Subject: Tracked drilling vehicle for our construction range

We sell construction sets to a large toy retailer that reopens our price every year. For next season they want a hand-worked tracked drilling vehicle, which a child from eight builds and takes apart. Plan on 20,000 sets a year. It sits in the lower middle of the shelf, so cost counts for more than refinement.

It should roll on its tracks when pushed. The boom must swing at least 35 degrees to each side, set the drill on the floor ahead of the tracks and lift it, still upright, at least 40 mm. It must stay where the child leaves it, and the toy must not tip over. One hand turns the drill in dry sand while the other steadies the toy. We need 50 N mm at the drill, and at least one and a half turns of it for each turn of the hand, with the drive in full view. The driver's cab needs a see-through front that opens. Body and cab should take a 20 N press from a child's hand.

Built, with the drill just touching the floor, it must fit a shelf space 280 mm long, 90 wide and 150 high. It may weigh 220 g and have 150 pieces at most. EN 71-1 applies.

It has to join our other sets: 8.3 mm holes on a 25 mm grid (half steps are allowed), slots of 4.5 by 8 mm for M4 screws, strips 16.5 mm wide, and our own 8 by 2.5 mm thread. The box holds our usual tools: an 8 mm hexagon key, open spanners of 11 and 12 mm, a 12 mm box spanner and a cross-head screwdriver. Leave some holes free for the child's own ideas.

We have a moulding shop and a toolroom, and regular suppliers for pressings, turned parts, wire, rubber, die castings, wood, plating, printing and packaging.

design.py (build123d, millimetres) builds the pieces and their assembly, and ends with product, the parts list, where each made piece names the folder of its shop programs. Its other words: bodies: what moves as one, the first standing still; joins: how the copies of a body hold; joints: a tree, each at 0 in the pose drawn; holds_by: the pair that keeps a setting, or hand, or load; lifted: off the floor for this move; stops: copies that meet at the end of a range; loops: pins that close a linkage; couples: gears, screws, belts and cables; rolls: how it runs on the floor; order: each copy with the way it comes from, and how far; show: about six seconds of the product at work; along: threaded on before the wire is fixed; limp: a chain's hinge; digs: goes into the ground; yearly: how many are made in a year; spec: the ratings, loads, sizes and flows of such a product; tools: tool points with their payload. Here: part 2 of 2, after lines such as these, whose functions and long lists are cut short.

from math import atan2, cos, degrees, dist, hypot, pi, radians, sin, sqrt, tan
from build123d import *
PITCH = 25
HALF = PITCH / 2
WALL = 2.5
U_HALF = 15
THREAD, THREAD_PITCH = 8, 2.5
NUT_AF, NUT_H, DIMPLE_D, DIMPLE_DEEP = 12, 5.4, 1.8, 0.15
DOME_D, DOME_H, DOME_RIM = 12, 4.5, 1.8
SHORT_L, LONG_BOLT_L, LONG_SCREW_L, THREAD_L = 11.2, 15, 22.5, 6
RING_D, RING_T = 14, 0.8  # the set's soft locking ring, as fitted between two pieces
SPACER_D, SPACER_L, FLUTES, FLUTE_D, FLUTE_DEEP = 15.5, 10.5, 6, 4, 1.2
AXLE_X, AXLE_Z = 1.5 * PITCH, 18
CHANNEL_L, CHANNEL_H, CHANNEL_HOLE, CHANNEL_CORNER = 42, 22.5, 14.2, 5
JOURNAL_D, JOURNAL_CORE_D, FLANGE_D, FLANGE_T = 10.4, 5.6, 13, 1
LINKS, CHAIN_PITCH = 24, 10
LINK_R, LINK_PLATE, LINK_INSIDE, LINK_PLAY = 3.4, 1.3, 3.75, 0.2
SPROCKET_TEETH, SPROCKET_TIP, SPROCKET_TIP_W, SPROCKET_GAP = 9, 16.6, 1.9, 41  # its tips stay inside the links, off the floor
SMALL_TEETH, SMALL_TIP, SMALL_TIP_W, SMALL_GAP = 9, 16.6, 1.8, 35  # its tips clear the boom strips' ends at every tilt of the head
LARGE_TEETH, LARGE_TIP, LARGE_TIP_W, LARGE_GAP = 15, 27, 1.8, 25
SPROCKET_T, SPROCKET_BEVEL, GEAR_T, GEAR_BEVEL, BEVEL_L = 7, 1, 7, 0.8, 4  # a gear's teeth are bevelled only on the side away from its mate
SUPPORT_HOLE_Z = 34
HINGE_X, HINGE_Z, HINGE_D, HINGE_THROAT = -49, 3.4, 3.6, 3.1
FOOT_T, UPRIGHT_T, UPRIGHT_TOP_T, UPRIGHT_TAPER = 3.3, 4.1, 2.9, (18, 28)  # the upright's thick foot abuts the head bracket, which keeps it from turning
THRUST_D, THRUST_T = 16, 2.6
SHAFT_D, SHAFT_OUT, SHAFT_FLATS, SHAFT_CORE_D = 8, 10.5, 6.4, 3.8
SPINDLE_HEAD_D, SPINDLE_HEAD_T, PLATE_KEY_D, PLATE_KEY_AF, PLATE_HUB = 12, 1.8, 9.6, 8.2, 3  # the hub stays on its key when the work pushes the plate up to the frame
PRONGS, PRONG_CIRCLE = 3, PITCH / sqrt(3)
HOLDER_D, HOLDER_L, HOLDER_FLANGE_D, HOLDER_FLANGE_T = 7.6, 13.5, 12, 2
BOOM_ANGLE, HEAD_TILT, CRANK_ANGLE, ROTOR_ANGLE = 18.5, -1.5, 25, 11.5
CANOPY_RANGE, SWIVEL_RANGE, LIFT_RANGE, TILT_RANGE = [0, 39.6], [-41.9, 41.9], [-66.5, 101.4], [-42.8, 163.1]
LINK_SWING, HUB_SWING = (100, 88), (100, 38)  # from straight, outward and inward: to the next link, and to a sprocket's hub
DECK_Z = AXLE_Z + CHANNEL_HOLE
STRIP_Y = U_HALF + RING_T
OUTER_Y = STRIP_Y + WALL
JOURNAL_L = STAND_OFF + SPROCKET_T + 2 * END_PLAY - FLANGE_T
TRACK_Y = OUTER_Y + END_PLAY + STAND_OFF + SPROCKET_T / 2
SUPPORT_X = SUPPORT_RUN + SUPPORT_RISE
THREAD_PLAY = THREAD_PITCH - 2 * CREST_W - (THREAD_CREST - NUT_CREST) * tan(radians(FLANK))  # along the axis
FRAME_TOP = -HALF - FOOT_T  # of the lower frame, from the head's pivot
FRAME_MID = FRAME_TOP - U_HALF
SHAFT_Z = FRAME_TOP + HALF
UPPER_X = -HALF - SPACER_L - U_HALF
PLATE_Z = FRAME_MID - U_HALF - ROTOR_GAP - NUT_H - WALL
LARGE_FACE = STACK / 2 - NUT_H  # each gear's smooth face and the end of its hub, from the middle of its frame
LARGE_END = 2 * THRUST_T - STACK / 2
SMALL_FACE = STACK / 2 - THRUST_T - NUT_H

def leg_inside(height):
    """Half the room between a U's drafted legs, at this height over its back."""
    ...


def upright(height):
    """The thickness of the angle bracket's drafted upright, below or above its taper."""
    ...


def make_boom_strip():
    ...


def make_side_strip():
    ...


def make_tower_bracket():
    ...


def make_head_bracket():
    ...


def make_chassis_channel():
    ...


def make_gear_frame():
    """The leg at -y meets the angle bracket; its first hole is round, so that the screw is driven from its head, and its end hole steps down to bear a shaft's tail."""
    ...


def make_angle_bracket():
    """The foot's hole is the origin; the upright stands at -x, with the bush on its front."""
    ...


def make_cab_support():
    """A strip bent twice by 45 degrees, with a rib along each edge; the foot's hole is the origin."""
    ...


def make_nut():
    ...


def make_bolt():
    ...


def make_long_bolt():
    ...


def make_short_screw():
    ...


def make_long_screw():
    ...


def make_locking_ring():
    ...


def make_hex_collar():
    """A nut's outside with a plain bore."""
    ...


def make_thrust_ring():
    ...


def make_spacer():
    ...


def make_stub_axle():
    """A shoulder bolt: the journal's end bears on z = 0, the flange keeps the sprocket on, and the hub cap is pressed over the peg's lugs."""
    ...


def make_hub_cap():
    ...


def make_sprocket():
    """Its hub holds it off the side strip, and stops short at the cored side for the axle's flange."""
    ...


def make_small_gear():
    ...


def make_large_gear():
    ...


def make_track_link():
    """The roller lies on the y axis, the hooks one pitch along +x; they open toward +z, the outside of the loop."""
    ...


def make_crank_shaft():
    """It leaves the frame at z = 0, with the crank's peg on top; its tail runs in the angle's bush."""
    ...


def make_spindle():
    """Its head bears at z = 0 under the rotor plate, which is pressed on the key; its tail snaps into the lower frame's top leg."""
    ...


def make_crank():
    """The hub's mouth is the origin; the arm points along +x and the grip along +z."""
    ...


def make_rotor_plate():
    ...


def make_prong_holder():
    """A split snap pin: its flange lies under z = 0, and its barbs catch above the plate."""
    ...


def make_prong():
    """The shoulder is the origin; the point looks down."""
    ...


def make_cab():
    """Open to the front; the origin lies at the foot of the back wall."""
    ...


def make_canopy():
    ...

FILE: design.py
def chain_pins(turned_by=0):
    """The rollers' places (x, z), from the one on top of the front sprocket, once that has turned forward so far. The slack hangs in the top run."""
    radius, start, steps = AXLE_Z - LINK_R - 0.05, radians(90 + turned_by), [k / 300 for k in range(300)]
    arc = lambda x, a, b: [(x + radius * cos(a + (b - a) * t), AXLE_Z + radius * sin(a + (b - a) * t)) for t in steps]

    def walk(dip):
        rear = arc(AXLE_X, pi / 2 + dip, -pi / 2)
        x1, z1 = rear[0]
        top = [(x1 * (2 * t - 1), z1 - 2 * dip * x1 * t * (1 - t)) for t in steps]
        floor = [(AXLE_X * (1 - 2 * t), AXLE_Z - radius) for t in steps]
        points = arc(-AXLE_X, start, pi / 2 - dip) + top + rear + floor + arc(-AXLE_X, 1.5 * pi, 0)
        pins = points[:1]
        for a, b in zip(points, points[1:]):
            near, far = dist(a, pins[-1]), dist(b, pins[-1])
            if far >= CHAIN_PITCH and len(pins) <= LINKS:
                share = (CHAIN_PITCH - near) / (far - near)
                pins.append((a[0] + (b[0] - a[0]) * share, a[1] + (b[1] - a[1]) * share))
        return pins

    low, high = 0, 0.5
    for _ in range(20):
        dip = (low + high) / 2
        pins = walk(dip)
        (x0, z0), (x1, z1) = pins[0], pins[-1]
        overshoots = (x1 - x0) * sin(start) - (z1 - z0) * cos(start) > 0
        low, high = (dip, high) if overshoots else (low, dip)
    return pins[:-1]


def chain_bends(turned_by=0):
    """Each link's angle about y to the one before it, and the first one's to its sprocket."""
    pins = chain_pins(turned_by)
    headings = [-turned_by] + [-degrees(atan2(b[1] - a[1], b[0] - a[0])) for a, b in zip(pins, pins[1:] + pins[:1])]
    return [(b - a + 180) % 360 - 180 for a, b in zip(headings, headings[1:])]


def along(origin, axis, turn=0):
    """A place whose z runs along the axis."""
    across = (0, 0, 1) if abs(axis[0]) else (1, 0, 0)
    return Location(Plane(origin, x_dir=across, z_dir=axis)) * Rot(0, 0, turn)


def sprocket_place(x, side):
    """Cored side out, with a gap under the roller that lies farthest round it."""
    px, pz = max(PINS, key=lambda p: p[0] * x)
    return Location(Plane((x, side * (TRACK_Y - SPROCKET_T / 2), AXLE_Z), x_dir=(px - x, 0, pz - AXLE_Z), z_dir=(0, -side, 0))) * Rot(0, 0, 180 / SPROCKET_TEETH)


def link_places(side):
    return [Location(Plane((a[0], side * TRACK_Y, a[1]), x_dir=(b[0] - a[0], 0, b[1] - a[1]), z_dir=(a[1] - b[1], 0, b[0] - a[0]))) for a, b in zip(PINS, PINS[1:] + PINS[:1])]


def leg(height):
    """The thickness of a U's leg where a nut bears inside it, at the hole at this height."""
    return U_HALF - leg_inside(height - NUT_AF / 2 + 2)


def nut_on(screw, grip):
    """The place of a nut that is tight so far under a screw's head; the thread sets its angle."""
    middle = -grip - NUT_H / 2
    return screw * Pos(0, 0, -grip - NUT_H) * Rot(0, 0, 360 * (middle + (THREAD_PLAY - THREAD_PITCH) / 2) / THREAD_PITCH)


PINS = chain_pins()
UP, DOWN, FORE, AFT = (0, 0, 1), (0, 0, -1), (-1, 0, 0), (1, 0, 0)
SIDES = (-1, 1)
AXLES = [(x, s) for s in SIDES for x in (-AXLE_X, AXLE_X)]
TOWER = Pos(-HALF, 0, DECK_Z + RING_T)
SUPPORT = Pos(HALF, 0, DECK_Z + RING_T)
CAB = SUPPORT * Pos(SUPPORT_X - RING_T, 0, SUPPORT_HOLE_Z - HALF)
PIVOT = TOWER * Pos(0, 0, HALF + PITCH)
BOOM = PIVOT * Rot(0, BOOM_ANGLE, 0)
HEAD = BOOM * Pos(-3 * PITCH, 0, 0) * Rot(0, HEAD_TILT - BOOM_ANGLE, 0)
SHAFT = HEAD * along((UPPER_X, 0, SHAFT_Z), FORE, 180 + CRANK_ANGLE)  # each in the middle of its frame
SPINDLE = HEAD * Pos(-PITCH, 0, FRAME_MID) * Rot(0, 0, ROTOR_ANGLE)
PLATE = SPINDLE * Pos(0, 0, PLATE_Z - FRAME_MID)
HOLDERS = [PLATE * Rot(0, 0, 360 * k / PRONGS) * Pos(PRONG_CIRCLE, 0, 0) for k in range(PRONGS)]

# Each screw's place under its head, and each nut's on its screw
SCREWS = [along((x, s * OUTER_Y, AXLE_Z), (0, s, 0), 40 if x < 0 else 15) for s in SIDES for x in (-HALF, HALF)]
STUBS = [along((x, s * OUTER_Y, AXLE_Z), (0, s, 0), 18 if x < 0 else 0) for x, s in AXLES]
BOLTS = [TOWER * Pos(0, 0, WALL), SUPPORT * Pos(0, 0, WALL), CAB * along((-WALL, 0, HALF), FORE),
         *[place * along((0, s * OUTER_Y, 0), (0, s, 0)) for place in (PIVOT, HEAD) for s in SIDES]]
LONG_BOLT = HEAD * Pos(0, 0, WALL - HALF)
LONG_SCREW = HEAD * along((upright(HALF + PITCH - DOME_D / 2) - HALF, 0, SHAFT_Z + PITCH), AFT)
NUTS = [*[nut_on(screw, WALL + RING_T + leg(CHANNEL_HOLE)) for screw in SCREWS],
        *[nut_on(stub, WALL) for stub in STUBS],
        *[nut_on(bolt, 2 * WALL + RING_T) for bolt in BOLTS[:3]],
        *[nut_on(bolt, WALL + RING_T + leg(HALF + PITCH)) for bolt in BOLTS[3:5]],
        *[nut_on(bolt, WALL + RING_T + leg(HALF)) for bolt in BOLTS[5:]],
        nut_on(LONG_BOLT, WALL + FOOT_T + leg(HALF)),
        nut_on(LONG_SCREW, upright(HALF + PITCH - DOME_D / 2) + SPACER_L + leg(HALF))]

if __name__ == "__main__":
    nut, bolt, ring, link = make_nut(), make_bolt(), make_locking_ring(), make_track_link()
    screw, axle, sprocket, cap = make_short_screw(), make_stub_axle(), make_sprocket(), make_hub_cap()
    side_strip, boom_strip, frame = make_side_strip(), make_boom_strip(), make_gear_frame()
    collar, thrust, holder, prong = make_hex_collar(), make_thrust_ring(), make_prong_holder(), make_prong()
    assembly = Compound(children=[
        along((0, 0, DECK_Z), DOWN) * make_chassis_channel(),  # Chassis channel-1
        *[along((0, s * STRIP_Y, AXLE_Z), (0, s, 0)) * side_strip for s in SIDES],  # Side strip
        *[place * screw for place in SCREWS],  # Short screw
        *[place * axle for place in STUBS],  # Stub axle
        *[place * Pos(0, 0, JOURNAL_L + FLANGE_T) * cap for place in STUBS],  # Hub cap
        *[sprocket_place(x, s) * sprocket for x, s in AXLES],  # Sprocket
        *[place * link for s in SIDES for place in link_places(s)],  # Track link
        *[place * bolt for place in BOLTS],  # Bolt
        *[place * Pos(0, 0, -WALL - RING_T) * ring for place in SCREWS + BOLTS],  # Locking ring
        *[place * nut for place in NUTS],  # Nut
        TOWER * make_tower_bracket(),  # Tower bracket-1
        SUPPORT * make_cab_support(),  # Cab support-1
        CAB * make_cab(),  # Cab-1
        CAB * make_canopy(),  # Canopy-1
        *[BOOM * along((-2 * PITCH, s * STRIP_Y, 0), (0, s, 0)) * boom_strip for s in SIDES],  # Boom strip
        HEAD * Pos(0, 0, -HALF) * make_head_bracket(),  # Head bracket-1
        HEAD * Pos(0, 0, FRAME_TOP) * make_angle_bracket(),  # Angle bracket-1
        HEAD * along((HALF, 0, FRAME_MID), FORE, 90) * frame,  # Gear frame-1
        HEAD * along((UPPER_X, 0, SHAFT_Z + PITCH + HALF), DOWN, 90) * frame,  # Gear frame-2
        HEAD * along((-HALF, 0, SHAFT_Z + PITCH), FORE) * make_spacer(),  # Spacer-1
        LONG_BOLT * make_long_bolt(),  # Long bolt-1
        LONG_SCREW * make_long_screw(),  # Long screw-1
        SHAFT * Pos(0, 0, U_HALF) * make_crank_shaft(),  # Crank shaft-1
        SHAFT * Pos(0, 0, U_HALF + SHAFT_OUT) * make_crank(),  # Crank-1
        SHAFT * Pos(0, 0, LARGE_FACE) * make_large_gear(),  # Large gear-1
        SHAFT * along((0, 0, LARGE_FACE), UP, 180) * collar,  # Hex collar-1
        *[SHAFT * along((0, 0, LARGE_END - k * THRUST_T), DOWN) * thrust for k in range(2)],  # Thrust ring
        PLATE * along((0, 0, -PLATE_HUB), DOWN) * make_spindle(),  # Spindle-1
        PLATE * make_rotor_plate(),  # Rotor plate-1
        PLATE * along((0, 0, WALL), UP, -30) * collar,  # Hex collar-2
        SPINDLE * along((0, 0, SMALL_FACE), UP, -90) * make_small_gear(),  # Small gear-1
        *[SPINDLE * along((0, 0, s * SMALL_FACE), (0, 0, s), 90) * collar for s in SIDES],  # Hex collar
        *[SPINDLE * along((0, 0, s * (SMALL_FACE + NUT_H)), (0, 0, s)) * thrust for s in SIDES],  # Thrust ring
        *[place * holder for place in HOLDERS],  # Prong holder
        *[place * Pos(0, 0, -HOLDER_L) * prong for place in HOLDERS],  # Prong
    ])

ORANGE, GREY, BLACK, BLUE = "#f4561c plastic", "#b4b2ac plastic", "#1c1b1b plastic", "#2b86d0 plastic"
SILVER, DARK_SILVER, TINTED = "#b9bcbe plastic", "#75726e plastic", "#0068e0 clear"
ACETAL = "acetal (POM)"


def piece(folder, material, finish):
    return {"folder": folder, "material": material, "finish": finish}


def copies(name, first, last=None):
    return [f"{name}-{k}" for k in range(first, (last or first) + 1)]


def point(place, *at):
    return list((place * Pos(*at)).position) if at else list(place.position)


def way(place, *direction):
    return list((place * Pos(*direction)).position - place.position)


def put(names, direction, travel, place=Location()):
    return {"put": [names] if isinstance(names, str) else names, "from": way(place, *direction), "travel": travel}


def group(name, first, *steps):
    return {"group": name, "steps": [{"put": [first]}, *steps]}


def ringed(name, first, screws, rings, axis):
    """Screws go through their first piece, and a locking ring pushed on from behind keeps each there."""
    return group(name, first, put(screws, axis, 50), put(rings, [-a for a in axis], 15))


def screwed(k, *aside):
    """A nut is turned onto its screw; inside a bracket it is first brought in from the side."""
    return {"put": [f"Nut-{k}"], "path": [way(NUTS[k - 1], 0, 0, -NUT_TRAVEL), *aside], "lead": THREAD_PITCH, "at": point(NUTS[k - 1])}


def held(k, side):
    """With a side strip and its screws drawn back, their nuts are held to the channel's leg from below; the screws are then driven into them."""
    pair = (2 * k + 1, 2 * k + 2)
    drawn_back = [f"Side strip-{k + 1}", *copies("Short screw", *pair), *copies("Locking ring", *pair)]
    return {**put(copies("Nut", *pair), DOWN, 20), "aside": {name: [0, side * NUT_TRAVEL, 0] for name in drawn_back}}


def stops(joint, ends, *pairs):
    return [{"joint": joint, "at": end, "between": pair} for end, pair in zip(ends, pairs)]


def track_steps(links, places):
    """Each link's pins snap into the hooks of the one before; the last is then swung out onto the first from inside the loop."""
    laid = list(zip(links, places))
    laid = laid[CLOSING_LINK:] + laid[:CLOSING_LINK]
    steps = [put(name, UP, 12, place) for name, place in laid]
    steps[-1]["turn"] = {"at": point(laid[-1][1]), "axis": way(laid[-1][1], 0, 1, 0), "angle": 25}
    return steps


def rolled(turn):
    """The vehicle pushed forward until its sprockets have turned so far."""
    links = {name.lower(): now - drawn for track in TRACKS for name, now, drawn in zip(track, chain_bends(turn), BENDS)}
    return {"roll": radians(turn) * SPROCKET_TIP, **links}


BENDS = chain_bends()
CLOSING_LINK, NUT_TRAVEL = 16, 7
WHEELS = ["near front sprocket", "near rear sprocket", "far front sprocket", "far rear sprocket"]
CRANK_STACK = ["Hex collar-1", "Large gear-1", "Thrust ring-1", "Thrust ring-2"]
SPINDLE_STACK = ["Thrust ring-3", "Hex collar-3", "Small gear-1", "Hex collar-4", "Thrust ring-4"]
TRACKS = [copies("Track link", 1, LINKS), copies("Track link", LINKS + 1, 2 * LINKS)]

product = {
    "name": "Tracked drilling vehicle, construction toy",
    "yearly": 20000,
    "pieces": {
        "Chassis channel": piece("chassis_channel", "ABS", ORANGE),
        "Side strip": piece("side_strip", "ABS", GREY),
        "Stub axle": piece("stub_axle", ACETAL, BLACK),
        "Sprocket": piece("sprocket", ACETAL, BLACK),
        "Hub cap": piece("hub_cap", "ABS", SILVER),
        "Track link": piece("track_link", ACETAL, BLACK),
        "Cab support": piece("cab_support", "ABS", GREY),
        "Cab": piece("cab", "ABS", BLACK),
        "Canopy": piece("canopy", "PC", TINTED),
        "Tower bracket": piece("tower_bracket", "ABS", ORANGE),
        "Boom strip": piece("boom_strip", "ABS", ORANGE),
        "Head bracket": piece("head_bracket", "ABS", ORANGE),
        "Angle bracket": piece("angle_bracket", "ABS", BLACK),
        "Gear frame": piece("gear_frame", "ABS", GREY),
        "Spacer": piece("spacer", "ABS", "chrome"),
        "Crank shaft": piece("crank_shaft", ACETAL, GREY),
        "Crank": piece("crank", ACETAL, BLACK),
        "Large gear": piece("large_gear", ACETAL, BLACK),
        "Small gear": piece("small_gear", ACETAL, BLACK),
        "Thrust ring": piece("thrust_ring", ACETAL, BLACK),
        "Hex collar": piece("hex_collar", "ABS", DARK_SILVER),
        "Spindle": piece("spindle", ACETAL, ORANGE),
        "Rotor plate": piece("rotor_plate", "ABS", "chrome"),
        "Prong holder": piece("prong_holder", ACETAL, BLACK),
        "Prong": piece("prong", "ABS", GREY),
        "Bolt": piece("bolt", "ABS", BLACK),
        "Long bolt": piece("long_bolt", "ABS", BLACK),
        "Short screw": piece("short_screw", "ABS", ORANGE),
        "Long screw": piece("long_screw", "ABS", BLACK),
        "Nut": piece("nut", "ABS", DARK_SILVER),
        "Locking ring": piece("locking_ring", "TPE", BLUE),
    },
    "bodies": {
        "chassis": ["Chassis channel-1"],
        **{wheel: copies("Sprocket", k + 1) for k, wheel in enumerate(WHEELS)},
        **{name.lower(): [name] for track in TRACKS for name in track},
        "canopy": ["Canopy-1"],
        "tower": ["Tower bracket-1", *copies("Bolt", 4, 5), *copies("Locking ring", 8, 9), *copies("Nut", 12, 13)],
        "boom": copies("Boom strip", 1, 2),
        "head": ["Head bracket-1", *copies("Bolt", 6, 7), *copies("Locking ring", 10, 11), *copies("Nut", 14, 17),
                 "Angle bracket-1", "Long bolt-1", "Spacer-1", "Long screw-1", *copies("Gear frame", 1, 2)],
        "crank": ["Crank shaft-1", "Crank-1", "Large gear-1", "Hex collar-1", *copies("Thrust ring", 1, 2)],
        "rotor": ["Spindle-1", "Rotor plate-1", "Small gear-1", *copies("Hex collar", 2, 4), *copies("Thrust ring", 3, 4), *copies("Prong holder", 1, PRONGS), *copies("Prong", 1, PRONGS)],
    },
    "joins": [
        # The maker supplies these pressed together, so that no child has to fit them.
        ["Crank-1", "Crank shaft-1", "press"],
        *[[f"Hub cap-{k}", f"Stub axle-{k}", "press"] for k in range(1, 5)],
        *[[f"Prong-{k}", f"Prong holder-{k}", "press"] for k in range(1, PRONGS + 1)],
        ["Rotor plate-1", "Spindle-1", "press"],
        ["Hex collar-2", "Rotor plate-1", "press"],
        *[[a, b, "press"] for stack in (CRANK_STACK, SPINDLE_STACK) for a, b in zip(stack, stack[1:])],
        # These go together by hand.
        ["Crank shaft-1", "Angle bracket-1", "snap"],
        ["Spindle-1", "Gear frame-1", "snap"],
        ["Canopy-1", "Cab-1", "snap"],
        *[[f"Locking ring-{k}", screw, "press"] for k, screw in enumerate(copies("Short screw", 1, 4) + copies("Bolt", 1, 7), 1)],
        *[[name, "Rotor plate-1", "snap"] for name in copies("Prong holder", 1, PRONGS)],
        *[[a, b, "snap"] for track in TRACKS for a, b in zip(track, track[1:] + track[:1])],
    ],
    "joints": [
        *[{"name": wheel, "type": "hinge", "on": "chassis", "moves": wheel, "at": [x, s * TRACK_Y, AXLE_Z], "axis": [0, 1, 0]} for wheel, (x, s) in zip(WHEELS, AXLES)],
        *[{"name": name.lower(), "type": "hinge", "on": before.lower(), "moves": name.lower(), "at": [x, s * TRACK_Y, z], "axis": [0, 1, 0], "range": [-outward - bend, inward - bend], "limp": True}
          for s, wheel, track in zip(SIDES, WHEELS[::2], TRACKS)
          for before, name, (x, z), bend, (outward, inward) in zip([wheel, *track], track, PINS, BENDS, [HUB_SWING, *[LINK_SWING] * LINKS])],
        # The canopy has no catch: its weight keeps it shut, or open against the tower.
        {"name": "canopy", "type": "hinge", "on": "chassis", "moves": "canopy", "at": point(CAB, HINGE_X, 0, HINGE_Z), "axis": [0, -1, 0], "range": CANOPY_RANGE, "holds_by": "hand"},
        # Each pivot's bolt is keyed in the bracket on which its nut bears, so no move turns the thread; the nut sets how hard the locking ring holds.
        # The boom goes right down only with the toy picked up.
        {"name": "swivel", "type": "hinge", "on": "chassis", "moves": "tower", "at": point(TOWER), "axis": UP, "range": SWIVEL_RANGE, "holds_by": ["Locking ring-5", "Tower bracket-1"]},
        {"name": "lift", "type": "hinge", "on": "tower", "moves": "boom", "at": point(BOOM), "axis": [0, 1, 0], "range": LIFT_RANGE, "lifted": True, "holds_by": ["Locking ring-8", "Boom strip-1"]},
        {"name": "tilt", "type": "hinge", "on": "boom", "moves": "head", "at": point(HEAD), "axis": [0, 1, 0], "range": TILT_RANGE, "holds_by": ["Locking ring-10", "Boom strip-1"]},
        {"name": "crank", "type": "hinge", "on": "head", "moves": "crank", "at": point(SHAFT), "axis": way(SHAFT, *UP), "holds_by": "hand"},
        {"name": "spindle", "type": "hinge", "on": "head", "moves": "rotor", "at": point(SPINDLE), "axis": way(SPINDLE, *UP)},
    ],
    "stops": [
        *stops("canopy", CANOPY_RANGE, ["Canopy-1", "Cab-1"], ["Canopy-1", "Tower bracket-1"]),
        *stops("swivel", SWIVEL_RANGE, ["Bolt-5", "Canopy-1"], ["Bolt-4", "Canopy-1"]),
        *stops("lift", LIFT_RANGE, ["Boom strip-1", "Side strip-1"], ["Boom strip-1", "Canopy-1"]),
        *stops("tilt", TILT_RANGE, ["Prong-3", "Side strip-1"], ["Large gear-1", "Boom strip-2"]),
    ],
    "loops": [{"between": [track[-1].lower(), track[0].lower()], "at": [PINS[0][0], s * TRACK_Y, PINS[0][1]], "axis": [0, 1, 0]} for s, track in zip(SIDES, TRACKS)],
    "couples": [
        # The mean ratio: the crossed teeth drive without a break, but a little unevenly.
        {"follows": "spindle", "drive": "crank", "ratio": LARGE_TEETH / SMALL_TEETH, "between": ["Small gear-1", "Large gear-1"]},
    ],
    # Every axis is worked by hand: there is no motor, supply, board or cable.
    "tools": [{"on": "Spindle-1", "at": point(PLATE), "payload_kg": 0}],
    "spec": {
        "grams": 188,
        "use": "toy",
        "work": [{"drive": "crank", "by": "finger", "out": "spindle", "travel": 360 * LARGE_TEETH / SMALL_TEETH, "newtons": 50}],  # stirs dry sand
    },
    "rolls": {"along": FORE, "wheels": [[wheel, f"Sprocket-{k}"] for k, wheel in enumerate(WHEELS, 1)]},
    "digs": copies("Prong", 1, PRONGS),
    "order": [
        {"put": ["Chassis channel-1"]},
        # Tower and support come first, while a box spanner still reaches their nuts from below.
        ringed("tower", "Tower bracket-1", "Bolt-1", "Locking ring-5", UP),
        put("@tower", UP, 20),
        screwed(9, [0, 0, -20]),
        ringed("support", "Cab support-1", "Bolt-2", "Locking ring-6", UP),
        put("@support", UP, 20),
        screwed(10, [0, 0, -20]),
        *[step for k, s in enumerate(SIDES) for step in (
            ringed(f"side {k + 1}", f"Side strip-{k + 1}", copies("Short screw", 2 * k + 1, 2 * k + 2), copies("Locking ring", 2 * k + 1, 2 * k + 2), (0, s, 0)),
            put(f"@side {k + 1}", (0, s, 0), 20),
            held(k, s))],
        *[step for k, (x, s) in enumerate(AXLES, 1) for step in (
            group(f"wheel {k}", f"Stub axle-{k}", put(f"Hub cap-{k}", (0, s, 0), 8), put(f"Sprocket-{k}", (0, -s, 0), 25)),
            put(f"@wheel {k}", (0, s, 0), 20),
            screwed(4 + k, [0, 0, -20]))],
        *[step for s, track in zip(SIDES, TRACKS) for step in track_steps(track, link_places(s))],
        ringed("cab", "Cab-1", "Bolt-3", "Locking ring-7", FORE),
        {"put": ["@cab"], "path": [[-SHORT_L, 0, 0], [0, 0, 60]]},
        screwed(11),
        put("Canopy-1", FORE, 8),
        ringed("near boom", "Boom strip-1", ["Bolt-4", "Bolt-6"], ["Locking ring-8", "Locking ring-10"], (0, -1, 0)),
        put("@near boom", (0, -1, 0), 20),
        screwed(12, [0, 0, 20]),
        {"put": ["Head bracket-1"], "path": [[0, SHORT_L, 0], [0, 0, -25]]},
        screwed(14, [0, 0, 20]),
        ringed("far boom", "Boom strip-2", ["Bolt-5", "Bolt-7"], ["Locking ring-9", "Locking ring-11"], (0, 1, 0)),
        put("@far boom", (0, 1, 0), 20),
        screwed(13, [0, 0, 20]),
        screwed(15, [0, 0, 20]),
        group("lower frame", "Gear frame-1",
              group("spindle stack", SPINDLE_STACK[0], *[put(name, UP, 5, HEAD) for name in SPINDLE_STACK[1:]]),
              put("@spindle stack", FORE, 35, HEAD),
              group("rotor", "Spindle-1", put("Rotor plate-1", UP, 45, HEAD), put("Hex collar-2", UP, 45, HEAD),
                    *[step for k in range(1, PRONGS + 1) for step in (
                        group(f"prong {k}", f"Prong holder-{k}", put(f"Prong-{k}", DOWN, 10, HEAD)),
                        put(f"@prong {k}", DOWN, 10, HEAD))]),
              put("@rotor", DOWN, 40, HEAD),
              put("Angle bracket-1", UP, 10, HEAD)),
        put("@lower frame", FORE, 60, HEAD),
        # The nuts in the gear frames are run on and held by hand; their screws are tightened from the head.
        put("Long bolt-1", UP, 35, HEAD),
        screwed(16, [0, -25, 0]),
        put("Long screw-1", AFT, 30, HEAD),
        put("Spacer-1", FORE, 25, HEAD),
        group("upper frame", "Gear frame-2",
              group("crank stack", CRANK_STACK[0], *[put(name, AFT, 5, HEAD) for name in CRANK_STACK[1:]]),
              put("@crank stack", DOWN, 40, HEAD),
              group("crank", "Crank shaft-1", put("Crank-1", FORE, 12, HEAD)),
              put("@crank", FORE, 50, HEAD)),
        put("@upper frame", FORE, 30, HEAD),
        screwed(17, [0, -25, 0]),
    ],
    "show": [
        {"move": {"canopy": CANOPY_RANGE[1]}, "seconds": 0.5},
        {"move": {"canopy": 0}, "seconds": 0.5},
        *[{"move": rolled(turn), "seconds": 0.1, "steady": True} for turn in range(10, 170, 10)],
        {"move": {"lift": 30, "swivel": 25, "tilt": -20}, "seconds": 1.2},
        {"move": {"lift": 0, "swivel": -15, "tilt": 1.5}, "seconds": 1.2},
        {"move": {"crank": 720, "lift": -7, "tilt": 8.5}, "seconds": 2.4, "steady": True},
    ],
}
